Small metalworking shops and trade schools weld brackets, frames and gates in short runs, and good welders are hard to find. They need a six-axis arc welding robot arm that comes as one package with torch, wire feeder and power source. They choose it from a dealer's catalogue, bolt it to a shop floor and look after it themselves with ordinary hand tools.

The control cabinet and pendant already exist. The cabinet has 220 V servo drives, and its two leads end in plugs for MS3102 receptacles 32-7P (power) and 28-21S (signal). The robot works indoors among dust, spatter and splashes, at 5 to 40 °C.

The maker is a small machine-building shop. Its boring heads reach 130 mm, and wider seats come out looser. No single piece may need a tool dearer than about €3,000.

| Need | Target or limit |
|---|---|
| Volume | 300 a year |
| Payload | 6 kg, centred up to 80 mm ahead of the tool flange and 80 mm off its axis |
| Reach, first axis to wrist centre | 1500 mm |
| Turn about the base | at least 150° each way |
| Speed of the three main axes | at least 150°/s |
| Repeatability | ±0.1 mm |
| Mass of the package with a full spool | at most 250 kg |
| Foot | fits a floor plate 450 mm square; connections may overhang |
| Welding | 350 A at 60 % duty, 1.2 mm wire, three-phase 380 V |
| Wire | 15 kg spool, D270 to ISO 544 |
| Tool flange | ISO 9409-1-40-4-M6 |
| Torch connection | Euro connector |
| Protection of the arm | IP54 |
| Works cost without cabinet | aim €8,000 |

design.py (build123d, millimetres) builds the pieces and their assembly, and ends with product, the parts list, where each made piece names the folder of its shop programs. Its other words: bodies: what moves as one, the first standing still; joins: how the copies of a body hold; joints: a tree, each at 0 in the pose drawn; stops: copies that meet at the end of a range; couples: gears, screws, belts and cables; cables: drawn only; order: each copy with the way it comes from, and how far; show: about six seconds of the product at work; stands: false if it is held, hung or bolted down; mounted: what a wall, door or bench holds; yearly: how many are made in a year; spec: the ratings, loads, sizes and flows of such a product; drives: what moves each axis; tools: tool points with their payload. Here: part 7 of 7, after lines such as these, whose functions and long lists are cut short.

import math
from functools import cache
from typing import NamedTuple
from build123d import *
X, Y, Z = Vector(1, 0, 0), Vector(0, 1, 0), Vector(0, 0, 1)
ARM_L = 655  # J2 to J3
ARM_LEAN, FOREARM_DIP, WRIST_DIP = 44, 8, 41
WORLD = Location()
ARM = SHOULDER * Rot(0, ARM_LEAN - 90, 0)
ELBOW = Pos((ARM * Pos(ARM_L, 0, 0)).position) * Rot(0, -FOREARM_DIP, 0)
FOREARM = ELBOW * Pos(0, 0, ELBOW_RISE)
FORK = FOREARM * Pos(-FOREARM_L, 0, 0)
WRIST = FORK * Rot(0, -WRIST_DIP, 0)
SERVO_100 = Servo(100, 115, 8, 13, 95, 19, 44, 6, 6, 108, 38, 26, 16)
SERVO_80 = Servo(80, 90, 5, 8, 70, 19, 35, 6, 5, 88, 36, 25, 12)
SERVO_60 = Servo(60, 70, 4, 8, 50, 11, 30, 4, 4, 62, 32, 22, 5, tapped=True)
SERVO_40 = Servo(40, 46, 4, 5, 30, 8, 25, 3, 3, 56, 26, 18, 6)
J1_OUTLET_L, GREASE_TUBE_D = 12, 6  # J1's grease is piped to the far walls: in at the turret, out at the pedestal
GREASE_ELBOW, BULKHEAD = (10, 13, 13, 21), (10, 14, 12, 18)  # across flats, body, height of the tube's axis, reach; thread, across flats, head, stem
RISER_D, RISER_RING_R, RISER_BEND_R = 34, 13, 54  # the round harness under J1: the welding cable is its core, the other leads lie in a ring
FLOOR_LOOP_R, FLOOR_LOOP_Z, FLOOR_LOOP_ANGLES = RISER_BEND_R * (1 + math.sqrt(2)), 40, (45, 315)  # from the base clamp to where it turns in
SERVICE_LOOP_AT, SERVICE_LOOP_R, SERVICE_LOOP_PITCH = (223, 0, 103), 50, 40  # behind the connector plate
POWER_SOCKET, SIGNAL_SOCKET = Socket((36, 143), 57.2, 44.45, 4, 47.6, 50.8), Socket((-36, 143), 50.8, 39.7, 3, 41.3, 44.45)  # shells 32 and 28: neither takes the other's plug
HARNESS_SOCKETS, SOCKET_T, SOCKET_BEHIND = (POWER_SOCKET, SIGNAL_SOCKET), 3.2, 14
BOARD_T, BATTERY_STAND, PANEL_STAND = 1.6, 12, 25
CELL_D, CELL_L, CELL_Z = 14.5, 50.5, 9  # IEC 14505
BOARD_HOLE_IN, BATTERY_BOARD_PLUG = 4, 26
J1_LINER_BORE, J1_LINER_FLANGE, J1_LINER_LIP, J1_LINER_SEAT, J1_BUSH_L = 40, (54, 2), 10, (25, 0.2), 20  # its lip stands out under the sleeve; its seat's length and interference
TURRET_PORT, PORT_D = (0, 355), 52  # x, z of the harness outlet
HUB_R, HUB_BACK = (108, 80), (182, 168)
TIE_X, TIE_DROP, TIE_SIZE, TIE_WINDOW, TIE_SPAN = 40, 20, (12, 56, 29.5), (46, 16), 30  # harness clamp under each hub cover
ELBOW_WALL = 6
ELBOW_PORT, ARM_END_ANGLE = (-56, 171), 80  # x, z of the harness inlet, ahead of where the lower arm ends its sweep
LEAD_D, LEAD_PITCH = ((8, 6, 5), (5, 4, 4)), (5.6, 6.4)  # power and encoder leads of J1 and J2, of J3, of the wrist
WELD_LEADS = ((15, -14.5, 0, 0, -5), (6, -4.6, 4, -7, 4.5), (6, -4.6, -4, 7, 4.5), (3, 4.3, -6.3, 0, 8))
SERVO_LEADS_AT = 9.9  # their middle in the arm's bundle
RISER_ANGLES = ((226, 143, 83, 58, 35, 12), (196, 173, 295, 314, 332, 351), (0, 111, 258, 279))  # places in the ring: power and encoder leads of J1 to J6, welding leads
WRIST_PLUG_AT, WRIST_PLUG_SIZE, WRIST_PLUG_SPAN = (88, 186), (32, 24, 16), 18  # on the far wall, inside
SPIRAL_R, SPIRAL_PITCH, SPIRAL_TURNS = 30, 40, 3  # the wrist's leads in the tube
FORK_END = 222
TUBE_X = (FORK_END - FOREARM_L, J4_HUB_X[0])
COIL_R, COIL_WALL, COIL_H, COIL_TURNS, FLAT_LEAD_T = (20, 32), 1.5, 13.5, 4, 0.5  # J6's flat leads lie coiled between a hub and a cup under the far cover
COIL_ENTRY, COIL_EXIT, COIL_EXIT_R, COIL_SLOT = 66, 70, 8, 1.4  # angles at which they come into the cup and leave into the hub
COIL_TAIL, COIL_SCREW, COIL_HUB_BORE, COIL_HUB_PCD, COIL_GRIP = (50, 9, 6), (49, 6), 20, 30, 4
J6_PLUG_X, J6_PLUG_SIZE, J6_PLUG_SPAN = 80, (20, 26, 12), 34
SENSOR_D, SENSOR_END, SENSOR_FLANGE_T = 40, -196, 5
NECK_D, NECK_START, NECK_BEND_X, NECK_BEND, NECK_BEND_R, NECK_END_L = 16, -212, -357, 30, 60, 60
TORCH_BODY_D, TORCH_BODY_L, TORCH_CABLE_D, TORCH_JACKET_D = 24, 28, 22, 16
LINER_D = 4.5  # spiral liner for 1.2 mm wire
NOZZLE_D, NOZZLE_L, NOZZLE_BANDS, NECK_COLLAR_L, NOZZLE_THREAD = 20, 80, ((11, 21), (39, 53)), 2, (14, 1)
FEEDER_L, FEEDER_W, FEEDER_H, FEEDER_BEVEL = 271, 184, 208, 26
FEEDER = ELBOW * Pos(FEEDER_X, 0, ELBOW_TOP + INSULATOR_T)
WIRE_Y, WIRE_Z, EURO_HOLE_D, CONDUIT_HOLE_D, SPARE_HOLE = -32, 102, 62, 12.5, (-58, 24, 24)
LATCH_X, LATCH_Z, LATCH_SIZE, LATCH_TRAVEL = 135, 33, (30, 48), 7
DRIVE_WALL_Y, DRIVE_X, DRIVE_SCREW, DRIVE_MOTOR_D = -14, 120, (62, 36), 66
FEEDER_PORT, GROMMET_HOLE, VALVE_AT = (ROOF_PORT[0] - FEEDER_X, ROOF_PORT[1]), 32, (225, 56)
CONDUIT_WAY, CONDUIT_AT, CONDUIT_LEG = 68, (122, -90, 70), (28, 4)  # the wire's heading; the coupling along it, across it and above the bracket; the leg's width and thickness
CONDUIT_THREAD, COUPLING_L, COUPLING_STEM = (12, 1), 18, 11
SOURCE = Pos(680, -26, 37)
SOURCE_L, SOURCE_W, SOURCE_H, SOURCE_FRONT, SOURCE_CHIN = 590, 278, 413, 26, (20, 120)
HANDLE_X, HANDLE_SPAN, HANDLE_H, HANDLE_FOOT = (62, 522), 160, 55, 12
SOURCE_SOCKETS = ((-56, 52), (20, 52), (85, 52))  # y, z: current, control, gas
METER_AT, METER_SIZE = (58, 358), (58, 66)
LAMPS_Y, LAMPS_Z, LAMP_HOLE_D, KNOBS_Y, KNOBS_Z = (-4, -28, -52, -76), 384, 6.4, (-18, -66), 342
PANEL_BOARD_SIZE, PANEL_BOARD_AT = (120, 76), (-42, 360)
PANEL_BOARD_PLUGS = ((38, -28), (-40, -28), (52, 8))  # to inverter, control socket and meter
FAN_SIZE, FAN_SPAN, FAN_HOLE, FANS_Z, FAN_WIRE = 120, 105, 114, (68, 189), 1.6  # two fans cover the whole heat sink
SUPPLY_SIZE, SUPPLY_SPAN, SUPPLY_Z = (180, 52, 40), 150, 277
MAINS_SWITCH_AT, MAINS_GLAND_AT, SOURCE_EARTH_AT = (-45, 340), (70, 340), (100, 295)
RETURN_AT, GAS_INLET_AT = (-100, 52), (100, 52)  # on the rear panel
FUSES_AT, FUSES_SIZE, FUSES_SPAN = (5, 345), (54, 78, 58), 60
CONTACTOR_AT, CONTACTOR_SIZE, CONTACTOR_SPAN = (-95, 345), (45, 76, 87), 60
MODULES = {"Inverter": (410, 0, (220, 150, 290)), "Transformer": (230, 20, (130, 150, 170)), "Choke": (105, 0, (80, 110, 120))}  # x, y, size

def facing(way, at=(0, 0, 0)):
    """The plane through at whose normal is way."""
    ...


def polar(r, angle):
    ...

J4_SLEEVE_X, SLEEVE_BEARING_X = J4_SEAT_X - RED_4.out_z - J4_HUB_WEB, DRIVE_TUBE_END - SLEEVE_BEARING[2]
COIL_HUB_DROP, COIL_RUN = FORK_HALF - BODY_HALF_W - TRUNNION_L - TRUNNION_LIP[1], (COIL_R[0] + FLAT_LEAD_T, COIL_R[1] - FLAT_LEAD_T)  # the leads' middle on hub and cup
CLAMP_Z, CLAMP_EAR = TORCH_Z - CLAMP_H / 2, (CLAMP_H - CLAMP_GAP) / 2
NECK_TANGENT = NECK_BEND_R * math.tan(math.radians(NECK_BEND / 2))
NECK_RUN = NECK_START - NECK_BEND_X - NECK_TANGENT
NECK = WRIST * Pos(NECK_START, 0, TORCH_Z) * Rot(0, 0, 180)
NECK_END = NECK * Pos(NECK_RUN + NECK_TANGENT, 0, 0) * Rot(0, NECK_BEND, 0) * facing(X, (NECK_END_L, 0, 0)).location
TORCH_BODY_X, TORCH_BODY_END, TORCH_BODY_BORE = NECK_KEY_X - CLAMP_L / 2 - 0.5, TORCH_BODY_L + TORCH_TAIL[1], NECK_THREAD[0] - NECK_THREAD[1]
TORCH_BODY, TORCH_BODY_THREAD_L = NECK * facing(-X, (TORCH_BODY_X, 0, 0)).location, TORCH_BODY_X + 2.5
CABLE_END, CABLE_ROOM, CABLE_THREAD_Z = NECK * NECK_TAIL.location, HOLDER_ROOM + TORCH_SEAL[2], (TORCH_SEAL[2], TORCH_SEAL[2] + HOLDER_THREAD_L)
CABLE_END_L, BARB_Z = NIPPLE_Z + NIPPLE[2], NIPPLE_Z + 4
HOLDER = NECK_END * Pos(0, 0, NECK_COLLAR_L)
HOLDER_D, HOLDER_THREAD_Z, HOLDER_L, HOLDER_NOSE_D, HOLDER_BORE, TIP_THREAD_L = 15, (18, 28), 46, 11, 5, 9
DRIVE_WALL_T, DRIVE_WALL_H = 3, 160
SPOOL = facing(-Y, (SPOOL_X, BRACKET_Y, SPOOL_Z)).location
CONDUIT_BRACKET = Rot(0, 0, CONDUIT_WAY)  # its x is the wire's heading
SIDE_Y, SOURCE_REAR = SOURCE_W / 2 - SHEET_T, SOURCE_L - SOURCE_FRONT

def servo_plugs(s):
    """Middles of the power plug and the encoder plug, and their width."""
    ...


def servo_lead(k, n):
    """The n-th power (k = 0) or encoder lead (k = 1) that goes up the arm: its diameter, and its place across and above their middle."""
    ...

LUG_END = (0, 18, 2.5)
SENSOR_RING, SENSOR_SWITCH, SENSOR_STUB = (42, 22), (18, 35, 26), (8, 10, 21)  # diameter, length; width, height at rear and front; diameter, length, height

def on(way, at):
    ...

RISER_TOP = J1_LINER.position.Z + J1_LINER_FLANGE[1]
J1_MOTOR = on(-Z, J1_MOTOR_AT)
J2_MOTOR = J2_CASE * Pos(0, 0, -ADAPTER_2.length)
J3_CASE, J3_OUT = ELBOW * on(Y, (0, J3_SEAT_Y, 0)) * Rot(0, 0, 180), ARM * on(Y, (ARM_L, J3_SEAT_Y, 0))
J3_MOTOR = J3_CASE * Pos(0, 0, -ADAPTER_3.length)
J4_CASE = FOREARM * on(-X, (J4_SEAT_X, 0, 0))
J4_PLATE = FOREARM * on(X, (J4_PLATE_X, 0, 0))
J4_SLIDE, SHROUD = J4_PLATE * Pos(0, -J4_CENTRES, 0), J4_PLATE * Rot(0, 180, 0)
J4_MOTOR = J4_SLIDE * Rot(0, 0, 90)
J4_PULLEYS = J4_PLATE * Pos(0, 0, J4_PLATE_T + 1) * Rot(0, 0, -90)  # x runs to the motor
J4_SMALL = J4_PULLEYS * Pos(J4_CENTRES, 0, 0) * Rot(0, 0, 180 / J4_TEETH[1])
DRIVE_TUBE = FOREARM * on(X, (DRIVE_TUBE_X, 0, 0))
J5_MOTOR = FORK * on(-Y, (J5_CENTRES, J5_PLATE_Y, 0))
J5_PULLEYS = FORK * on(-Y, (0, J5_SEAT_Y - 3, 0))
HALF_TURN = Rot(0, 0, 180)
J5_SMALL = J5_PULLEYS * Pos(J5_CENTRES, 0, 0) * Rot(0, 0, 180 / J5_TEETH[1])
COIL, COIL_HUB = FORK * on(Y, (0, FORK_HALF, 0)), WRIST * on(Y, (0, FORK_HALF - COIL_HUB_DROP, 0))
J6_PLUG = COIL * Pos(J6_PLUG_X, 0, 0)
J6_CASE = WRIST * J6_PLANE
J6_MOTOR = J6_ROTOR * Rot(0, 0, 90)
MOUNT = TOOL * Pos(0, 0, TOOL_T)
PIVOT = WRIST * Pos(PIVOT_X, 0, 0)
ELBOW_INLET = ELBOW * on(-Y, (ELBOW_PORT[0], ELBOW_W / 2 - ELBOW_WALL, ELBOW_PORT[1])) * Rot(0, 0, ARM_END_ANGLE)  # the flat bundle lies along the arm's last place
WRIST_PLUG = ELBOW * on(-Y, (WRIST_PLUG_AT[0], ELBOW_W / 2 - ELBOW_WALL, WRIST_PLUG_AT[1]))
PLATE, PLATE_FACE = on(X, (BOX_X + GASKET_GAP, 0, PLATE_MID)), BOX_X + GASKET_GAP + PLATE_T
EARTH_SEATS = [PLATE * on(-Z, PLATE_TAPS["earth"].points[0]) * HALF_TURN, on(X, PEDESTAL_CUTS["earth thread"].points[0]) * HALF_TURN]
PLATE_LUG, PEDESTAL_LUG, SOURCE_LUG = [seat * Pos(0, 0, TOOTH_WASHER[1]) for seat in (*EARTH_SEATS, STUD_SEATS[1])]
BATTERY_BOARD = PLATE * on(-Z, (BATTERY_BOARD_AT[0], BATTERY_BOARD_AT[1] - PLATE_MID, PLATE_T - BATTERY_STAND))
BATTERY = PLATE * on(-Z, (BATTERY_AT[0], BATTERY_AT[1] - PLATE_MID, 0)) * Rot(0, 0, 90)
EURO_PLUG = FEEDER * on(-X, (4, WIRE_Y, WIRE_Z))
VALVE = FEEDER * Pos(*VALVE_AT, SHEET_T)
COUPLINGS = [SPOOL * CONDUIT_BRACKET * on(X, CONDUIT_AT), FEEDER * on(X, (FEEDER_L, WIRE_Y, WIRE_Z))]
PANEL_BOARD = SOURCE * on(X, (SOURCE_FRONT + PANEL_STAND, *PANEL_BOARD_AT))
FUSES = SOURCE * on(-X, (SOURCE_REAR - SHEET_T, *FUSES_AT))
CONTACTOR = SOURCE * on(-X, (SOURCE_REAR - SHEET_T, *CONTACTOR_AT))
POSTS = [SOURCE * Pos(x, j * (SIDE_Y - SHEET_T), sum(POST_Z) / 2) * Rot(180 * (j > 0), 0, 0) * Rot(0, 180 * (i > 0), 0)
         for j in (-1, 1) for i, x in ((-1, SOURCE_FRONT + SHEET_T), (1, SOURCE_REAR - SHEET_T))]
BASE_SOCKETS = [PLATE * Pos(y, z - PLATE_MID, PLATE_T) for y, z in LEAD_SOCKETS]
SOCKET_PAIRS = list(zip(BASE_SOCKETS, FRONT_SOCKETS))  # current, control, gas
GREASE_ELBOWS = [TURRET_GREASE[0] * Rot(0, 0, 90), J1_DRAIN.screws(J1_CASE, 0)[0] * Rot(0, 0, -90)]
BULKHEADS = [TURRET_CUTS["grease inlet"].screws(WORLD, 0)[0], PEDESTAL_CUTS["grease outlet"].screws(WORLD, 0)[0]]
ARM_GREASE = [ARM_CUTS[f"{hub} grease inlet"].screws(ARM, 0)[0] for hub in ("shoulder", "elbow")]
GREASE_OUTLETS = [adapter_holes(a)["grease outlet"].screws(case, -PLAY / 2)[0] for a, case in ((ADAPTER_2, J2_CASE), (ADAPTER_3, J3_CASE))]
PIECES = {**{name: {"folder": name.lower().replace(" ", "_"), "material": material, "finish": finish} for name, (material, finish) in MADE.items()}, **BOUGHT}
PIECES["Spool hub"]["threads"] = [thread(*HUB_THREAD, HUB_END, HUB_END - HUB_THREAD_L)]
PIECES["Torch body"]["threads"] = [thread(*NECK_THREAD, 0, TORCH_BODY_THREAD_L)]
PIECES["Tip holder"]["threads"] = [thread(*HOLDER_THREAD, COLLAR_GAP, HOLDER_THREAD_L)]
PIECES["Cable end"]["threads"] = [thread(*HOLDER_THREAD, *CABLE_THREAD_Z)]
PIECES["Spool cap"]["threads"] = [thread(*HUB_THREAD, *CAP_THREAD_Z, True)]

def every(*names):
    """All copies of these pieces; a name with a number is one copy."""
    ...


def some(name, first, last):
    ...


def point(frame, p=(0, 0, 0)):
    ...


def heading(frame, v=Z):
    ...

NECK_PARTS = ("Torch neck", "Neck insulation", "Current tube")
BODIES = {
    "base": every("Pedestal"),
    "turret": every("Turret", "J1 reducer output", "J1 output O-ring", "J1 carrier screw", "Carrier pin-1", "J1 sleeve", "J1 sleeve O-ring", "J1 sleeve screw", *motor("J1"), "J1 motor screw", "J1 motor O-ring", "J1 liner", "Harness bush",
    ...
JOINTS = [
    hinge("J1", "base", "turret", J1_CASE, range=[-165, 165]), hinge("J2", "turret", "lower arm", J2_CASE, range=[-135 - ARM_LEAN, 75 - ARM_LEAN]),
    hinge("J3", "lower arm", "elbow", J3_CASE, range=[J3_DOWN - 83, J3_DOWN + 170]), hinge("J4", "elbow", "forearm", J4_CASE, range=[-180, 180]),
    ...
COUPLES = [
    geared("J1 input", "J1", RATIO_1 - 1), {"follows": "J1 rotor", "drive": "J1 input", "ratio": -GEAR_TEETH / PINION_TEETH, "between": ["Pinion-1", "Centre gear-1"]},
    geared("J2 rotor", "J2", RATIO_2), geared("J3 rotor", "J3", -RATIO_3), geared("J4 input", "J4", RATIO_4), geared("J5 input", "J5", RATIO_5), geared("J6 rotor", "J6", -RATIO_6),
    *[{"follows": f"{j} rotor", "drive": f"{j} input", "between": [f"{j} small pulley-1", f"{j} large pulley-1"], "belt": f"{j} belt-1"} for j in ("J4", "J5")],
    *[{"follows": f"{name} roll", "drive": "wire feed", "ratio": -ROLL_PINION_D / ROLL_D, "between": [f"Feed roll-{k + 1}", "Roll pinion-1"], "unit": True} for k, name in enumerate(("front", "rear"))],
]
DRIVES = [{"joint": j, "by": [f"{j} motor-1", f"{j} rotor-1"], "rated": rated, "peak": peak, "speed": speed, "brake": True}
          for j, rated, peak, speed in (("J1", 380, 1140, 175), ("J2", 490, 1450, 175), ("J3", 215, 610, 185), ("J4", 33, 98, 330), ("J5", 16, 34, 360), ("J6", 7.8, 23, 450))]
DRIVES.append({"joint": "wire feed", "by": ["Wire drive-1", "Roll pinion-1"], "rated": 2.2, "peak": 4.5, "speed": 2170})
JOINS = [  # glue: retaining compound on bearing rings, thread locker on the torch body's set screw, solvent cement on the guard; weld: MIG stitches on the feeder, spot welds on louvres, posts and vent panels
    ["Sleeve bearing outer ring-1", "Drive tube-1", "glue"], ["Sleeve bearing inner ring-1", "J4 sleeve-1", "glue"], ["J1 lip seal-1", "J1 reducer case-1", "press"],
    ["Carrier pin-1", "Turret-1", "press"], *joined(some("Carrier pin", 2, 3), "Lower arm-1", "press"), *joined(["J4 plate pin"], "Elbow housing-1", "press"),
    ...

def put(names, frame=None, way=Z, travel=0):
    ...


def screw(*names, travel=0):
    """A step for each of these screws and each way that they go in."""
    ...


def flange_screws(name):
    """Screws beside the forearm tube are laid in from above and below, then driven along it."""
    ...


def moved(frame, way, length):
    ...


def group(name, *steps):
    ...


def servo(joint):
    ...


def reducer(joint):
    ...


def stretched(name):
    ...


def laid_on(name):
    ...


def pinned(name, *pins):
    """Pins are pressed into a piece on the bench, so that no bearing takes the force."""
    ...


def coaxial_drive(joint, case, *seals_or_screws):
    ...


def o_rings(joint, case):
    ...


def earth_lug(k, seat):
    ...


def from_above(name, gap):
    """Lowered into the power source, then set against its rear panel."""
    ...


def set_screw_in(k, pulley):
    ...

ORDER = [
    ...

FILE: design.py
    group("elbow", put("Elbow housing"), coaxial_drive("J3", J3_CASE, *o_rings("J3", J3_CASE)), put("@J3 drive", WORLD, Y, 230), *screw("J3 case screw"), put("Grease outlet-2", GREASE_OUTLETS[1], Z, 40),
          group("J4 support", put("J4 bearing plate"), put("Drive guard", SHROUD, Z, 10), *screw("Drive guard screw")), put("@J4 support", J4_PLATE, Z, 200), put("J4 plate pin", J4_PLATE, Z, 70), *screw("J4 plate screw"),
          group("J4 gearing", put(reducer("J4")), put("Drive tube", DRIVE_TUBE, Z, 10), *screw("Drive tube screw")), put("@J4 gearing", J4_CASE, Z, 230), *screw("J4 case screw"),
          put(["J4 bearing outer ring", "J4 bearing inner ring"], J4_PLATE, Z, 70),  # last, and by its inner ring: the outer one finds its place in the compound
          put("J4 large pulley", J4_PLATE, Z, 60), set_screw_in(1, J4_PULLEYS * HALF_TURN),
          group("J4 drive", put("J4 motor plate"), put(servo("J4"), J4_PLATE, -Z, 40), *screw("J4 motor screw"), put("J4 small pulley", J4_PLATE, Z, 25), set_screw_in(2, J4_SMALL)),
          put("@J4 drive", J4_PLATE, Z, 190), laid_on("J4 belt"), *screw("J4 slide screw", travel=70),  # the belt is tensioned, and the screws tightened
          {"put": every("Wrist connector"), "path": [moved(ELBOW, -Y, 16), moved(ELBOW, X, 60)]}, *screw("Wrist connector screw"), put("Elbow grommet", WORLD, Y, 15)),
    put("@elbow", WORLD, -Y, 40), *screw("J3 carrier screw"), *[put(f"Arm grease nipple-{k + 1}", place, Z, 10) for k, place in enumerate(ARM_GREASE)],
    pinned("J4 hub", put("Forearm pin-1", J4_CASE, -Z, 10), put("Forearm pin-2", J4_CASE, Z, 10)), put("@pinned J4 hub", J4_CASE, Z, 10),
    *screw("J4 output screw"), put("J4 sleeve", J4_CASE, Z, 240), *screw("J4 sleeve screw"), put(["Sleeve bearing outer ring", "Sleeve bearing inner ring"], FOREARM, X, 40),
    put("Forearm tube", J4_CASE, Z, 15), *flange_screws("Tube screw"),
    group("wrist", put("Fork"), put("Forearm pin-3", FORK, X, 10),
          group("wrist body", put("Wrist body"), put("Wrist pin-1", WORLD, -Y, 10), put("Wrist cover", WRIST, X, 10), *screw("Wrist cover screw")), put("@wrist body", FORK, -X, 150),
          put(reducer("J5"), WORLD, -Y, 30), *screw("J5 case screw", "J5 output screw"),
          group("J5 support", put("Trunnion"), put(["J5 bearing outer ring", "J5 bearing inner ring"], WORLD, -Y, 25)), put("@J5 support", WORLD, Y, 30), *screw("Trunnion screw"),
          put("Coil hub", WORLD, Y, 10), put(["Coil cup", "J6 connector"], WORLD, Y, 20), *screw("Coil hub screw", "Coil screw", travel=25),
          coaxial_drive("J6", J6_CASE, *screw("J6 ring screw")), put("@J6 drive", J6_CASE, Z, 130), *screw("J6 case screw"),
          pinned("Tool flange", put("Wrist pin-2", J6_CASE, -Z, 10), put("Flange pin", MOUNT, Z, 10)), put("@pinned Tool flange", J6_CASE, Z, 10), *screw("Tool flange screw"),
          group("J5 drive", put("J5 motor plate"), put(servo("J5"), WORLD, Y, 30), *screw("J5 motor screw"), put("J5 small pulley", WORLD, -Y, 25), set_screw_in(4, J5_SMALL)), put("@J5 drive", WORLD, -Y, 125),
          put("J5 large pulley", WORLD, -Y, 20), set_screw_in(3, J5_PULLEYS * HALF_TURN), laid_on("J5 belt"), *screw("J5 plate screw")),
    put("@wrist", J4_CASE, Z, 15), *flange_screws("Fork screw"),
    put("Side cover-1", WORLD, -Y, 25), put("Side cover-2", WORLD, Y, 25), *screw("Side cover screw"),
    put("J4 hatch", FOREARM, X, 25), *screw("Hatch screw", travel=25),
    put("Rear cover", FOREARM, X, 15), *screw("Rear cover screw"), put("Breather", FOREARM, X, 10), put("Elbow cap", WORLD, -Y, 30), *screw("Elbow cap screw"),
    *[step for k, hub in enumerate(("Shoulder", "Elbow")) for step in (
        group(f"{hub} hub", put(f"{hub} hub cover"), put(f"Harness clamp-{k + 1}", WORLD, -Y, 10), put(some("Harness clamp screw", 2 * k + 1, 2 * k + 2), WORLD, Y, 14)), put(f"@{hub} hub", WORLD, Y, 40))],
    *screw("Hub cover screw"), put("Hub grommet", WORLD, Y, 10),
    put("Shoulder cap", WORLD, -Y, 30), *screw("Shoulder cap screw"), put("Cover gasket", WORLD, Z, 100), put("Turret cover", WORLD, Z, 100), *screw("Turret cover screw", travel=160),
    group("connectors", put("Connector plate"), put("Battery board standoff", PLATE, Z, 15), put(["Power socket", "Harness socket"], PLATE, Z, 25), *screw("Power socket screw", "Socket screw"), *earth_lug(1, EARTH_SEATS[0]),
          put(["Current socket-1", "Control socket-1", "Gas coupling-1"], PLATE, Z, 20), put("Base socket nut", PLATE, -Z, 15),
          put("Battery board", PLATE, -Z, 10), put("Cell holder", PLATE, -Z, 10), *screw("Battery board screw", "Battery screw"), put("Encoder battery", PLATE, -Z, 20)),
    put("Plate gasket", PLATE, Z, 10), put("@connectors", PLATE, Z, 40), *screw("Plate screw"),
    put("Torch mount", MOUNT, Z, 10), put("Mount washer", MOUNT, Z, 10), *screw("Mount screw"),
    pinned("Shock sensor", put("Pivot pin", WORLD, -Y, 12)), put("@pinned Shock sensor", MOUNT, Z, 10), *screw("Sensor screw"),
    pinned("Torch arm", put("Neck key", WORLD, -Y, 15)), put("@pinned Torch arm", WORLD, -Y, 25), *screw("Pivot screw"),
    group("torch", put(NECK_PARTS), put("Tip holder", HOLDER, Z, 12), put("Contact tip", HOLDER, Z, 12), put(["Nozzle", "Nozzle bush"], HOLDER, Z, NOZZLE_L)),
    put("@torch", WRIST, -X, 60), *screw("Clamp screw"), stretched("Torch O-ring"), group("torch cable", put("Cable end"), put("Ferrule", CABLE_END, Z, 25)), put("@torch cable", CABLE_END, Z, 20),
    put("Torch body", TORCH_BODY, Z, 60), put("Set screw-5", TORCH_BODY, -X, 10), stretched("Band clamp"), put("Torch boot", TORCH_BODY, Z, 40),
    group("feeder", put("Feeder tray"), group("drive bracket", put("Drive bracket"), put("Drive nut", FEEDER, Y, 5)), put("@drive bracket", FEEDER, -Y, 130),
          group("feeder back", put("Feeder back"), put(some("Hinge nut", 1, 4), FEEDER, -Z, 10)), put("@feeder back", FEEDER, Y, 100),
          put("Gas valve", FEEDER, -Y, 180), *screw("Valve screw"), put("Feeder grommet", FEEDER, -Z, 10), put("Conduit coupling-2", FEEDER, X, 15), put("Coupling nut-2", FEEDER, -X, 15)),
    put("Insulator", FEEDER, Z, 10), put("@feeder", FEEDER, Z, 20), *[{"put": every(name), "path": [moved(FEEDER, Z, DRIVE_WALL_H + 10), moved(FEEDER, -Y, 150)]} for name in ("Feeder bush", "Feeder washer")],
    *screw("Feeder screw", travel=FEEDER_H + 20),
    put(["Wire drive", "Feed roll", "Roll pinion"], FEEDER, -Y, 180), *screw("Wire drive screw", travel=90), put("Euro plug", FEEDER, -X, 25), put("Spare grommet", FEEDER, -X, 10),
    group("door", put("Feeder door"), put(some("Hinge nut", 5, 8), FEEDER, -Z, 10), put(["Latch housing", "Latch slide"], FEEDER, Y, 110)), put("@door", FEEDER, Z, 220),
    put(["Fixed hinge leaf", "Door hinge leaf"], FEEDER, Z, 10), *screw("Hinge screw"),
    group("spool holder", put("Spool bracket"), put("Spindle", SPOOL, Z, 10), put("Conduit bracket", SPOOL, -Z, 100), *screw("Spindle screw")), put("@spool holder", SPOOL, Z, 15), *screw("Bracket screw"),
    group("guard", put("Guard disc"), put("Guard band", SPOOL, Z, 10)), put("@guard", SPOOL, Z, 120), put("Guard washer", SPOOL, Z, 10), *screw("Guard screw"),
    put("Conduit coupling-1", COUPLINGS[0], Z, 15), put("Coupling nut-1", COUPLINGS[0], -Z, 15),
    put("Friction washer", SPOOL, Z, 100), group("spool hub", put("Spool hub"), put("Spool pin", SPOOL, Z, 15)), put("@spool hub", SPOOL, Z, 110),
    put("Drag spring", SPOOL, Z, 55), put("Drag washer", SPOOL, Z, 30), put("Drag nut", SPOOL, Z, 25), put("Wire spool", SPOOL, Z, 110), put("Spool cap", SPOOL, Z, 20),
    group("source", put("Source chassis"),
          *[step for k, nut in enumerate((1, 3, 4, 6)) for step in (
              group(f"post {k + 1}", put(f"Corner post-{k + 1}"), put(f"Clinch nut-{nut}", POSTS[k], Y, 5)), put(f"@post {k + 1}", POSTS[k], -Y, 25))],
          put("Louvre", SOURCE, -X, 20), put("Panel board standoff", SOURCE, -X, 30), put("Lamp", SOURCE, -X, 15), put("Meter", SOURCE, -X, 25),
          put(["Potentiometer", "Knob"], SOURCE, -X, 20), put(["Current socket-2", "Control socket-2", "Gas coupling-2"], SOURCE, -X, 20), put(some("Panel nut", 1, 5), SOURCE, X, 15),
          from_above("Fan", 30), put("Fan guard", SOURCE, X, 10), *screw("Fan screw"), from_above("Control supply", 30), *screw("Supply screw"),
          put(["Mains switch", "Mains gland", "Return socket", "Gas inlet"], SOURCE, X, 20), {"put": some("Panel nut", 6, 9), "path": [moved(SOURCE, -X, 60), moved(SOURCE, Z, SOURCE_H)]},
          put("Earth stud", SOURCE, X, 20), *[put(name, SOURCE, -X, 20) for name in ("Earth washer-3", "Earth nut-1", "Earth washer-4", "Earth lug-3", "Earth nut-2")],
          put("Panel board", SOURCE, X, 10), {"put": every("Panel board screw"), "path": [moved(SOURCE, X, 100), moved(SOURCE, Z, 120)]},
          put(list(MODULES), SOURCE, Z, 420), *screw("Module screw"), from_above("Fuse holder", 5), from_above("Contactor", 5), *screw("Fuse holder screw", "Contactor screw"),
          *[step for k, (side, way) in enumerate((("near", -Y), ("far", Y))) for step in (
              group(f"{side} side", put(f"Source {side} side"), put(f"Vent panel-{k + 1}", SOURCE, way, 10), put(f"Clinch nut-{3 * k + 2}", SOURCE, -way, 5)), put(f"@{side} side", SOURCE, way, 80))],
          put("Foot", SOURCE, -Z, 20), put(some("Foot nut", 1, 2), SOURCE, Z, SOURCE_H), {"put": some("Foot nut", 3, 4), "path": [moved(SOURCE, Z, 15), moved(SOURCE, -X, 50), moved(SOURCE, Z, SOURCE_H)]},
          group("lid", put("Source lid"), put("Handle", SOURCE, Z, 10), *screw("Handle screw", travel=HANDLE_H), put("Handle nut", SOURCE, -Z, 15)), put("@lid", SOURCE, Z, 50),
          put(some("Lid washer", 1, 3), SOURCE, -Y, 10), put(some("Lid washer", 4, 6), SOURCE, Y, 10), *screw("Lid screw")),
    put("@source", WORLD, Z, 50),
]


# ---------------------------------------------------------------- cables
def via(body, frame, p, way):
    return [body, point(frame, p), heading(frame, way)]


def bundle(route, a, b):
    """A cable's points where it lies a across and b above the middle of a bundle."""
    points = []
    for body, frame, p, way, across in route:
        way = Vector(way).normalized()
        across = (Vector(across) - way * way.dot(Vector(across))).normalized()
        points.append(via(body, frame, Vector(p) + across * a + way.cross(across) * b, way))
    return points


def cable(d, *points, finish="black rubber"):
    return {"d": d, "finish": finish, "through": list(points)}


def round_about(plane, r, first, last, rise=0):
    """A bundle's way in the base, anticlockwise round the plane's normal; one that rises in each turn keeps the same side inward."""
    return [("base", plane.location, (*polar(r, a), rise * a / 360), (*polar(r, a + 90), rise / (2 * math.pi)), (*polar(-1, a), 0) if rise else Z) for a in range(first, last + 1, 45)]


def upward(angle):
    """The harness bends from the floor up into J1."""
    x, z = polar(RISER_BEND_R, angle)
    return "base", WORLD, (RISER_BEND_R - z, 0, FLOOR_LOOP_Z + RISER_BEND_R - x), (-x, 0, z), (z, 0, x)


# The service loop lets the connector plate come 250 out with all its leads on. From the base clamp to the bush in the turret the harness is free for a metre, in a braided sleeve,
# so that J1's 165 degrees twist it by 165 a metre; its leads are robot cable for 180 a metre, the welding cable too
SERVICE_LOOP = round_about(facing(X, SERVICE_LOOP_AT), SERVICE_LOOP_R, -45, 630, -SERVICE_LOOP_PITCH)
RISER = [*round_about(Plane.XY.offset(FLOOR_LOOP_Z), FLOOR_LOOP_R, *FLOOR_LOOP_ANGLES), *round_about(Plane((RISER_BEND_R, -RISER_BEND_R, FLOOR_LOOP_Z)), RISER_BEND_R, 0, 90), upward(45), upward(90),
         ("turret", WORLD, (0, 0, RISER_TOP - J1_BUSH_L), Z, X), ("turret", WORLD, (0, 0, RISER_TOP), Z, X)]
# Each lead is clamped untwisted at the middle of its joint's range, and the loops at J2 and J3 give it the free length for its twist
ARM_RUN = [("turret", WORLD, (0, 70, TURRET_PORT[1]), Y, X), ("turret", WORLD, (0, 265, TURRET_PORT[1]), Y, X), ("turret", WORLD, (-85, 370, 415), (-0.8, 0, 0.6), (0.2, 0.9, 0.3)),
           ("lower arm", ARM, (-9, 208, 0), -Y, Z), ("lower arm", ARM, (TIE_X - 3, HUB_BACK[0] - TIE_DROP, 0), X, Z), ("lower arm", ARM, (102, 152, 0), X, Z), ("lower arm", ARM, (330, 140, 0), X, Z),
           ("lower arm", ARM, (550, 144, 0), X, Z), ("lower arm", ARM, (ARM_L - TIE_X + 3, HUB_BACK[1] - TIE_DROP, 0), X, Z), ("lower arm", ARM, (ARM_L + 9, 194, 0), Y, Z)]
# The loop comes in to the elbow from ahead, clear of the lower arm at the end of J3's range.
ELBOW_LOOP = [("elbow", ELBOW, (45, 325, 20), (0.35, 1, 0.3), Z), ("elbow", ELBOW, (50, 415, 95), (-0.45, 0, 0.9), (0.9, -0.5, 0.45)),
              ("elbow", ELBOW, (-20, 315, 160), (-0.6, -1, 0), (0.9, 0, 0.5)), ("elbow", ELBOW, (-76, 168, 166), (-0.1, -1, 0.1), (0.4, 0, 1)),
              ("elbow", ELBOW_INLET, (0, 0, -ELBOW_WALL), Z, X), ("elbow", ELBOW_INLET, (0, 0, 0), Z, X)]
ELBOW_TURN = [("elbow", ELBOW, (-32, 40, ELBOW_PORT[1] + SERVO_LEADS_AT), X, Z)]
WRIST_RUN = [("elbow", WRIST_PLUG, (4, 0, WRIST_PLUG_SIZE[2]), Z, X), ("elbow", FOREARM, (126, 8, 24), (0.2, -1, -1), Y), ("elbow", FOREARM, (104, 0, 0), -X, Y),
             ("forearm", FOREARM, (J4_SLEEVE_X - 12, 0, 0), -X, Y), ("forearm", FORK, (FORK_END, 0, 0), -X, Y)]


def at_socket(s, dy, dz, way=-X):
    """The inner end of a harness socket."""
    return via("base", WORLD, (PLATE_FACE - SOCKET_BEHIND, s.at[0] + dy, s.at[1] + dz), way)


def from_socket(k, n):
    """The n-th lead of the power (0) or the signal connector (1)."""
    return at_socket(HARNESS_SOCKETS[k], 13 * (n % 3 - 1), 10 * (n // 3) - 5)


def at_plug(body, frame, s, k, way):
    """The end of a lead at a servo's power (0) or encoder plug (1); it arrives along way."""
    *middles, width = servo_plugs(s)
    size = Vector(width * (0.5, 0.4)[k], s.plug_h / 2, width * (0.4, 0.32)[k])
    return via(body, frame, Vector(middles[k]) - way * abs(size.dot(way)), way)


def through_j1(k, n, joins=None):
    """The way into the turret of the n-th power (k = 0), encoder (k = 1) or welding lead (k = 2), from the point where it joins the service loop."""
    return bundle(SERVICE_LOOP[(4, 6)[k] if joins is None else joins:] + RISER, *polar(RISER_RING_R * ((k, n) != (2, 0)), RISER_ANGLES[k][n]))


def up_the_arm(k, n):
    """The way of the n-th lead into the elbow housing."""
    _, a, b = servo_lead(k, n)
    return [from_socket(k, n + 2), *through_j1(k, n + 2), *bundle(ARM_RUN + ELBOW_LOOP, a + SERVO_LEADS_AT, b), *bundle(ELBOW_TURN, a, b)]


def through_j4(a, b):
    """A wrist lead's way from its connector to the fork. In the forearm tube the four lie side by side in a slack spiral, which takes up J4's twist"""
    middle, half = FOREARM * on(-X, (sum(TUBE_X) / 2, 0, 0)), 180 * SPIRAL_TURNS
    angle = math.degrees(math.atan2(b, a)) + half
    spiral = [via("forearm", middle, (*polar(SPIRAL_R, angle + t), SPIRAL_PITCH * t / 360), (*polar(SPIRAL_R, angle + t + 90), SPIRAL_PITCH / (2 * math.pi))) for t in range(90 - half, half - 45, 45)]
    *to_tube, at_fork = bundle(WRIST_RUN, a, b)
    return [*to_tube, *spiral, at_fork]


def over_the_guard(x, z, down_x, y):
    return [via("elbow", ELBOW, (x, 8, z), -Y), via("elbow", ELBOW, (down_x, y, 140), (0.02 * (down_x - x), 0, -1))]


def coiled(k):
    """J6's flat power (k = 0) or encoder lead, 11 wide: from the connector into the cup, round the hub, and through its slot."""
    out, z, last = FLAT_LEAD_T * (0.5 - k), (COIL_WALL + COIL_H) / 2, COIL_EXIT - WRIST_DIP + 360 * COIL_TURNS
    entry, slot, steps = COIL * Rot(0, 0, COIL_ENTRY), COIL_HUB * Rot(0, 0, COIL_EXIT) * Pos(COIL_RUN[0] - COIL_EXIT_R, 0, COIL_HUB_DROP), 8 * COIL_TURNS
    run = (COIL_TAIL[0] + COIL_TAIL[2] - polar(COIL_RUN[1], COIL_ENTRY)[0]) / polar(1, COIL_ENTRY)[1]
    turns = [(COIL_RUN[1] + (COIL_RUN[0] - COIL_RUN[1]) * n / steps + out, COIL_ENTRY + (last - COIL_ENTRY) * n / steps) for n in range(steps)]
    return [via("forearm", J6_PLUG, (-J6_PLUG_SIZE[0] / 2, 3 - 6 * k, z), -X), via("forearm", entry, (COIL_RUN[1] + out - 0.2, -run, z), Y),
            *[via("forearm", COIL, (*polar(r, a), z), (*polar(1, a + 90), 0)) for r, a in turns],
            *[via("wrist", slot, (*polar(COIL_EXIT_R + out, a), z), (*polar(1, a + 90), 0)) for a in (0, 45, 90, 135)]]

def servo_leads(k):
    """Each servo's power and brake lead (k = 0), or its encoder lead (k = 1). The wrist's leads part at a connector in the elbow, so that the J4 belt can be changed;
    J4's hang in a loop, so that its motor comes out far enough to be unplugged."""
    (large, middle, small), j3_x, j6_z = LEAD_D[k], (-28, -42)[k], 6 * k - 3
    j3_end = [via("elbow", ELBOW, (-32, -80, 50), (0.4, -1, -0.6)), at_plug("elbow", J3_MOTOR, SERVO_80, 1, -X)] if k else [at_plug("elbow", J3_MOTOR, SERVO_80, 0, -X)]
    j4_end = [via("elbow", ELBOW, (0, -39, 114), -X), via("elbow", ELBOW, (-30, -36, 111), (-1, 0.35, -0.25)), at_plug("elbow", J4_MOTOR, SERVO_60, 1, -X)] if k else \
             [via("elbow", ELBOW, (41, -43, 76), -Z), via("elbow", ELBOW, (25.5, -38, 60), (-1, 0.3, 0)), at_plug("elbow", J4_MOTOR, SERVO_60, 0, X)]
    j6_end = [via("wrist", WRIST, (22, 25, 0), X), at_plug("wrist", J6_MOTOR, SERVO_40, 1, -Z)] if k else [at_plug("wrist", J6_MOTOR, SERVO_40, 0, -Y)]
    return [
        cable(large, from_socket(k, 0), *through_j1(k, 0), via("turret", WORLD, (-2 - 10 * k, -40, 376 + 32 * k), (0.25, -0.4, 1)), at_plug("turret", J1_MOTOR, SERVO_100, k, X)),
        cable(large, from_socket(k, 1), *through_j1(k, 1), via("turret", WORLD, (-50, -8 - 22 * k, 366), (-1, -0.6, 0.5)), via("turret", WORLD, (-118, -48 - 22 * k, 392), (-1, -0.4, 0.6)),
              at_plug("turret", J2_MOTOR, SERVO_100, k, -X)),
        cable(middle, *up_the_arm(k, 0), *over_the_guard(6 * k - 6, 179, -14 - 7 * k, -49), via("elbow", ELBOW, (j3_x, -49, 84), -Z), *j3_end),
        cable(small, *up_the_arm(k, 1), *over_the_guard(30 - 7 * k, 183, 36 - 7 * k, -45), *j4_end),
        *[cable(small, *up_the_arm(k, n), via("elbow", WRIST_PLUG, (-WRIST_PLUG_SIZE[0] / 2, 6 * n - 15, 8.5 - 6 * k), X)) for n in (2, 3)],
        cable(small, *through_j4(6 * k - 3, -3), at_plug("forearm", J5_MOTOR, SERVO_40, k, -X)),
        cable(small, *through_j4(6 * k - 3, 3), via("forearm", FORK, (168, 36, j6_z), (-0.6, 1, 0)), via("forearm", FORK, (132, 63, j6_z), -X),
              via("forearm", J6_PLUG, (J6_PLUG_SIZE[0] / 2, -j6_z, J6_PLUG_SIZE[2] / 2), -X)),
        cable(FLAT_LEAD_T, *coiled(k), via("wrist", WRIST, (4 * k - 1, 48, 0), -Y), via("wrist", WRIST, (6 * k - 1, 34, 0), -Y), *j6_end, finish="grey plastic"),
    ]


def to_feeder(k, start, joins, *in_elbow):
    """The k-th welding lead's diameter, and its way from the base through arm and elbow, and up through the feeder's floor."""
    d, a, b, dx, dy = WELD_LEADS[k]
    bend = [via("turret", WORLD, (-4, 14, TURRET_PORT[1] - 12), (-0.21, 0.72, 0.66))] * (k == 0)
    return [d, *start, *through_j1(2, k, joins), *bend, *bundle(ARM_RUN + ELBOW_LOOP, a, b), *[via("elbow", ELBOW, p, -Y) for p in in_elbow], via("elbow", FEEDER, (FEEDER_PORT[0] + dx, FEEDER_PORT[1] + dy, 0), Z)]


def behind(socket, way=-Z, dy=0):
    """The inner end of a welding socket in the base."""
    return via("base", socket, (0, dy, -14), way)


def in_source(p, way):
    return via("base", SOURCE, p, way)


def at_supply(y, j, way):
    """A terminal on top of the control supply (j = 1) or under it."""
    return in_source((SOURCE_REAR - 20, y, SUPPLY_Z + j * SUPPLY_SIZE[1] / 2), way)


def at_rear(at, way, dy=0, dz=0):
    """The inner end of a fitting in the rear panel."""
    return in_source((SOURCE_REAR - 14, at[0] + dy, at[1] + dz), way)


def at_fuses(j, dy, way):
    """The fuse holder's upper (j = 1) or lower terminals."""
    return via("base", FUSES, (dy, -j * (FUSES_SIZE[1] / 2 - 8), FUSES_SIZE[2] - 18), way)


def at_contactor(j, dy, way):
    """The contactor's upper (j = 1) or lower terminals."""
    return via("base", CONTACTOR, (dy, -j * (CONTACTOR_SIZE[1] / 2 - 8), CONTACTOR_SIZE[2] - 18), way)


def at_inverter(i, y, way):
    """A terminal on the inverter's mains side (i = 1) or on its output side."""
    return in_source((MODULES["Inverter"][0] + 85 * i, y, 253), way)


POLES, EARTH, HOSE, WELD_D = ((1, "red plastic"), (-1, "black plastic")), "#9acd32 plastic", "blue plastic", WELD_LEADS[0][0]

# Supply rails, from the control cabinet through the power socket (shell 32, pins) and the harness socket (shell 28, sockets):
#   six drives, three-phase 220 V: J1 and J2 9 A (27 A peak, on the large pins), J3 4 A, J4 1.5 A, J5 and J6 1 A
#   each servo's first lead also carries its earth and its brake, 24 V 0.3 to 0.9 A from the cabinet's brake relay; the earth is bonded to connector plate and pedestal
#   J6's two leads cross J5 as laminated flat cables, six cores of 0.2 mm2 for 300 V each
#   5 V 1 A and a serial pair for each encoder, in its second lead; 3.6 V from the battery board keeps the counts with the power off
#   24 V for the shock sensor's break contact, which lies in the cabinet's stop circuit: harness socket, its own lead, Euro socket, torch cable
#   the welding interface, from the harness socket through the control socket and lead to the inverter: arc start, wire inch, gas test, set current, set voltage, arc on, common
#   the panel's knobs have inputs of their own on the inverter, which follows them while the cabinet sends no set values
#   24 V 0.25 A from the cabinet's safety relay, the same way, for the contactor's coil; its mirror contact reports back
#   the stop buttons on cabinet and pendant cut the drives, drop the brakes, and drop the contactor, which ends arc, wire and gas
# From the power source (three-phase 380 V 14 kVA, 21 A, through gland, mains switch, 25 A fuses and contactor; the cord's earth has a stud of its own, and the lid screws bond lid and sides):
#   welding current, 14 to 32 V, 350 A at 60 % duty (270 A steady) on 70 mm2 rubber cable for 90 C: transformer, choke, sockets, harness, Euro socket, torch cable, cable end, current tube, tip;
#   back from the work through the return socket
#   48 V 3 A for the wire drive and 24 V for the gas valve, from the inverter's wire-feed controller through the control lead
#   24 V for the two fans and the inverter's control and 12 V for the panel board from the control supply, whose terminal strip also passes the set values on
#   the fans take 0.75 A each, and move about 290 m3/h through the box, which its 1.5 kW of losses warm by 17 K
# Gas: inlet, hose through the source, couplings, harness, valve, Euro socket, torch cable, current tube, tip holder, nozzle.
# The mains cord is cut short, and the work lead and the bottle's hose, which belong to the welding cell, are left off
CABLES = [
    *servo_leads(0), *servo_leads(1),
    cable(4, at_socket(POWER_SOCKET, 0, -16), via("base", WORLD, (PLATE_FACE - 50, 5, 95), (0, 0.6, -1)), via("base", PLATE_LUG, LUG_END, -Y), finish=EARTH),
    cable(4, at_socket(POWER_SOCKET, 6, 16), *[via("base", WORLD, (PLATE_FACE - 38, y, z), way) for y, z, way in ((48, 130, -Z), (44, 62, -Z), (61, 44, Y), (78, 62, Z), (76, 140, Z))],
          via("base", WORLD, (PLATE_FACE - 48, 40, 166), (-0.4, -1, 0)), via("base", PEDESTAL_LUG, LUG_END, -Y), finish=EARTH),  # it hangs in a loop of its own
    cable(5, at_socket(SIGNAL_SOCKET, 12, -8), via("base", WORLD, (PLATE_FACE - 31, -23, 118), -Z), behind(BASE_SOCKETS[1], Z, 6), finish="grey plastic"),  # the welding interface and the contactor's coil
    cable(*to_feeder(0, [behind(BASE_SOCKETS[0]), via("base", WORLD, (PLATE_FACE - 54, -5, 54), (-0.48, 0.87, -0.09))], 0), via("elbow", FEEDER, (28, WIRE_Y + 4, WIRE_Z - 6), (0, -0.6, 0.8))),
    cable(*to_feeder(1, [behind(BASE_SOCKETS[1], dy=-3)], 6, (-59, 44, 167)), via("elbow", FEEDER, (36, 36, 80), (0.6, 0.2, 1)), via("elbow", FEEDER, (DRIVE_X - 28, 40, WIRE_Z), X)),
    cable(*to_feeder(2, [behind(BASE_SOCKETS[2])], 2, (-50, 44, 165)), via("elbow", FEEDER, (62, 44, 40), (1, 0.3, 0)), via("elbow", VALVE, (-28, 0, 16), X), finish=HOSE),
    cable(*to_feeder(3, [at_socket(SIGNAL_SOCKET, -6, -14)], 6, (-43, 42, 165)), via("elbow", FEEDER, (14, 10, 76), (-0.2, -0.7, 1)), via("elbow", FEEDER, (12, WIRE_Y + 17, WIRE_Z), -Y)),
    cable(6, via("elbow", VALVE, (28, 0, 16), X), via("elbow", FEEDER, (262, 20, 30), -Y), via("elbow", FEEDER, (215, -40, 36), -X), via("elbow", FEEDER, (80, -40, 40), -X), via("elbow", FEEDER, (42, WIRE_Y, WIRE_Z - 7), Z), finish=HOSE),
    cable(3, via("elbow", FEEDER, (DRIVE_X + 28, 56, WIRE_Z), X), via("elbow", VALVE, (0, 0, 58), -Z)),
    # The torch cable holds current lead, gas, liner and the sensor's pair. Its 910 mm are what J5 needs at the end of its range; the slack bows to the far side
    cable(TORCH_CABLE_D, via("elbow", EURO_PLUG, (0, 0, 34), Z), via("elbow", WORLD, (-39, 70, 1246), (-0.63, 0.75, -0.2)), via("forearm", WORLD, (-248, 204, 1158), (-0.86, -0.16, -0.48)),
          via("tool", TORCH_BODY, (0, 0, TORCH_BODY_END), -Z)),
    cable(TORCH_JACKET_D, via("tool", TORCH_BODY, (0, 0, TORCH_BODY_END), -Z), via("tool", CABLE_END, (0, 0, CABLE_END_L), -Z)),  # its outer hose ends at the boot, and the band clamps its jacket
    cable(3, via("tool", TORCH_BODY, (-TORCH_CABLE_D / 2, 0, TORCH_BODY_END + 6), (-0.3, 0, -1)), via("tool", TORCH_BODY, (-TORCH_BODY_D / 2 - 2.5, 0, 22), -Z), via("tool", PIVOT, (16, 13, CLAMP_Z - 3), (-0.5, -0.2, -1)),
          via("tool", PIVOT, (4, 3, 42), -Z), via("tool", WRIST, (SENSOR_END + 4 - SENSOR_STUB[1], 0, SENSOR_STUB[2]), X)),  # the sensor's pair leaves it behind the torch arm
    cable(LINER_D, via("tool", CABLE_END, (0, 0, CABLE_END_L), -Z), via("tool", NECK, (NECK_RUN, 0, 0), X), via("tool", NECK_END, (0, 0, NECK_TANGENT - NECK_END_L), Z),
          via("tool", HOLDER, (0, 0, HOLDER_L + 1 - TIP_THREAD_L), Z), finish="bright steel"),  # the liner leads the wire up to the tip
    # The wire's insulated conduit is coupled at both ends. Its 2020 mm leave it bends of 150 radius wherever J2 and J3 stand; the slack bows wide to the far side
    cable(8, via("turret", COUPLINGS[0], (0, 0, COUPLING_L), Z), via("turret", WORLD, (419, -98, 772), (0.59, 0.79, 0.22)), via("turret", WORLD, (661, 292, 775), (0.51, 0.84, 0)),
          via("turret", WORLD, (853, 563, 964), (0.2, 0.12, 0.98)), via("elbow", WORLD, (797, 396, 1229), (-0.48, -0.87, 0.22)), via("elbow", WORLD, (587, 41, 1309), (-0.53, -0.74, 0.21)),
          via("elbow", COUPLINGS[1], (0, 0, COUPLING_L), -Z)),
    cable(1.2, via("turret", SPOOL * CONDUIT_BRACKET, (74, *CONDUIT_AT[1:]), X), via("turret", COUPLINGS[0], (0, 0, -COUPLING_STEM), Z), finish="copper"),  # the wire leaves the spool
    *[cable(18, via("base", a, (0, 0, 36), Z), via("base", b, (0, 0, 36), -Z)) for a, b in SOCKET_PAIRS],
    *[cable(1.5, via("base", BATTERY, (0, -j * (CELL_L / 2 + 1), CELL_Z + 2.5), Z), via("base", BATTERY_BOARD, (10, -5 * j, 28), -X),
            via("base", BATTERY_BOARD, (-BATTERY_BOARD_PLUG, -1.25 * j, BOARD_T), -Z), finish=colour) for j, colour in POLES],
    cable(3, via("base", BATTERY_BOARD, (BATTERY_BOARD_PLUG, 0, BOARD_T), Z), at_socket(SIGNAL_SOCKET, 0, 14, X)),
    cable(13, in_source((SOURCE_REAR + 60, *MAINS_GLAND_AT), -X), in_source((SOURCE_REAR - 20, *MAINS_GLAND_AT), -X), in_source((SOURCE_REAR - 95, 5, 345), -Y), at_rear(MAINS_SWITCH_AT, X)),
    cable(4, at_rear(MAINS_GLAND_AT, -X, 8), in_source((SOURCE_REAR - 36, 98, 338), (0.3, 0.6, -1)), via("base", SOURCE_LUG, LUG_END, -Y), finish=EARTH),
    cable(8, at_rear(MAINS_SWITCH_AT, -X, 4, 8), in_source((SOURCE_REAR - 72, -28, 368), Y), at_fuses(1, 0, -Z)),
    cable(8, at_fuses(-1, 0, Z), in_source((SOURCE_REAR - 112, -42, 318), -Y), at_contactor(-1, 0, -Z)),
    cable(8, at_contactor(1, 0, Z), in_source((SOURCE_REAR - 135, -100, 320), -Z), in_source((MODULES["Inverter"][0] + 85, -50, 238), Y)),
    cable(3, at_contactor(1, -17, Z), in_source((300, -100, 330), (-1, 0, -0.3)), in_source((60, -10, 150), -Z), in_source((SOURCE_FRONT + 14, SOURCE_SOCKETS[1][0] - 5, SOURCE_SOCKETS[1][1]), (-1, 0, -1))),  # its coil
    cable(5, at_fuses(-1, -18, Z), in_source((SOURCE_REAR - 52, -40, 318), (0.5, -1, 0)), at_supply(-50, 1, -Z)),
    cable(8, at_inverter(-1, 0, Z), in_source((280, 10, 290), -X), in_source((230, 20, 173), -Z)),
    cable(WELD_D, in_source((165, 20, 90), -X), in_source((145, 20, 90), -X)), cable(WELD_D, in_source((66, -23, 52), (-0.6, -1, 0)), in_source((SOURCE_FRONT + 14, *SOURCE_SOCKETS[0]), (-1, -1, 0))),
    cable(WELD_D, in_source((230, -55, 100), -Y), in_source((310, -104, 66), (1, 0, -0.2)), at_rear(RETURN_AT, X)),
    cable(6, at_rear(GAS_INLET_AT, -X), in_source((330, 110, 52), -X), in_source((150, 110, 52), -X), in_source((SOURCE_FRONT + 14, *SOURCE_SOCKETS[2]), -X), finish=HOSE),
    cable(6, at_inverter(-1, -35, Z), in_source((220, -40, 290), -X), in_source((56, 30, 150), -Z), in_source((SOURCE_FRONT + 14, SOURCE_SOCKETS[1][0] + 5, SOURCE_SOCKETS[1][1]), (-1, 0, -1))),
    cable(4, at_supply(40, 1, Z), in_source((SOURCE_REAR - 46, 42, 312), -X), at_inverter(1, 35, -Z)),
    cable(4, at_supply(52, 1, Z), in_source((470, 55, 320), -X), in_source((200, 0, 340), -X), via("base", PANEL_BOARD, (*PANEL_BOARD_PLUGS[0], BOARD_T), -Z)),
    cable(4, via("base", PANEL_BOARD, (*PANEL_BOARD_PLUGS[1], BOARD_T), Z), in_source((80, -40, 230), -Z), in_source((52, 18, 130), -Z), in_source((SOURCE_FRONT + 14, *SOURCE_SOCKETS[1]), (-1, 0, -1))),
    *[cable(1.2, via("base", PANEL_BOARD, (y - PANEL_BOARD_AT[0] + 1.27 * j, LAMPS_Z - PANEL_BOARD_AT[1], 0), -Z), in_source((SOURCE_FRONT + 9, y + 1.27 * j, LAMPS_Z), -X), finish=colour)
      for y in LAMPS_Y for j, colour in POLES],
    *[cable(3, via("base", PANEL_BOARD, (y - PANEL_BOARD_AT[0] + 6, KNOBS_Z - PANEL_BOARD_AT[1], 0), -Z), in_source((SOURCE_FRONT + 14, y + 6, KNOBS_Z), -X), finish="grey plastic") for y in KNOBS_Y],
    cable(3, via("base", PANEL_BOARD, (*PANEL_BOARD_PLUGS[2], BOARD_T), Z), in_source((SOURCE_FRONT + 48, 34, METER_AT[1]), Y), in_source((SOURCE_FRONT + 20, *METER_AT), -X), finish="grey plastic"),
    *[cable(3, at_supply(68 + 6 * k, -1, -Z), in_source((SOURCE_REAR - 20, 70 + 6 * k, z + 56), -Z), in_source((SOURCE_REAR - 20, FAN_SIZE / 2, z + 36), -Y)) for k, z in enumerate(FANS_Z[::-1])],
    *[cable(GREASE_TUBE_D, via(body, elbow, (GREASE_ELBOW[3], 0, GREASE_ELBOW[2]), X), via(body, bulkhead, (0, 0, -BULKHEAD[3]), Z), finish="white plastic")
      for body, elbow, bulkhead in zip(("turret", "base"), GREASE_ELBOWS, BULKHEADS)],  # J1's grease tubes
]
SHOW = [
    {"move": {"J1": -50, "J2": -30, "J3": 15, "J5": -15}, "seconds": 1.2},
    {"move": {"J1": -35, "J2": -68, "J3": 45, "J4": 25, "J5": -20, "J6": 30}, "seconds": 1.2},
    {"move": {"J1": 35, "J4": -25, "J6": -30, "wire feed": -1960, "spool": 185}, "seconds": 2.6, "steady": True},
    {"move": {"J1": 120, "J2": -25, "J3": 40, "J4": 80, "J5": 30, "J6": 120}, "seconds": 1.4},
    {"move": {"J1": 0, "J2": 0, "J3": 0, "J4": 0, "J5": 0, "J6": 0}, "seconds": 1.4},
]

product = {
    "name": "Six-axis arc welding robot",
    "yearly": 300,
    "pieces": PIECES, "bodies": BODIES, "joins": JOINS, "joints": JOINTS, "couples": COUPLES, "drives": DRIVES, "order": ORDER, "cables": CABLES, "show": SHOW,
    "stops": [{"joint": "door", "at": 0, "between": ["Feeder door-1", "Feeder tray-1"]}, {"joint": "door", "at": 180, "between": ["Door hinge leaf-1", "Fixed hinge leaf-1"]},
              *[{"joint": "latch", "at": at, "between": ["Latch slide-1", "Latch housing-1"]} for at in (0, LATCH_TRAVEL)]],
    "tools": [{"on": "Tool flange-1", "at": point(MOUNT), "payload_kg": 6}],
    # The pedestal is anchored with eight M16. The power source stands loose on its feet; it is listed with the base
    "stands": False, "mounted": ["Pedestal-1"],
    "spec": {"grams": 220000,
             "flows": [{"of": "shielding gas, argon and CO2", "bar": 0.5, "in": point(CABLE_END, (0, 0, CABLE_END_L - 2)), "out": point(HOLDER, (4.5, 0, NOZZLE_L - 2)), "bore": 1.5}]},
}
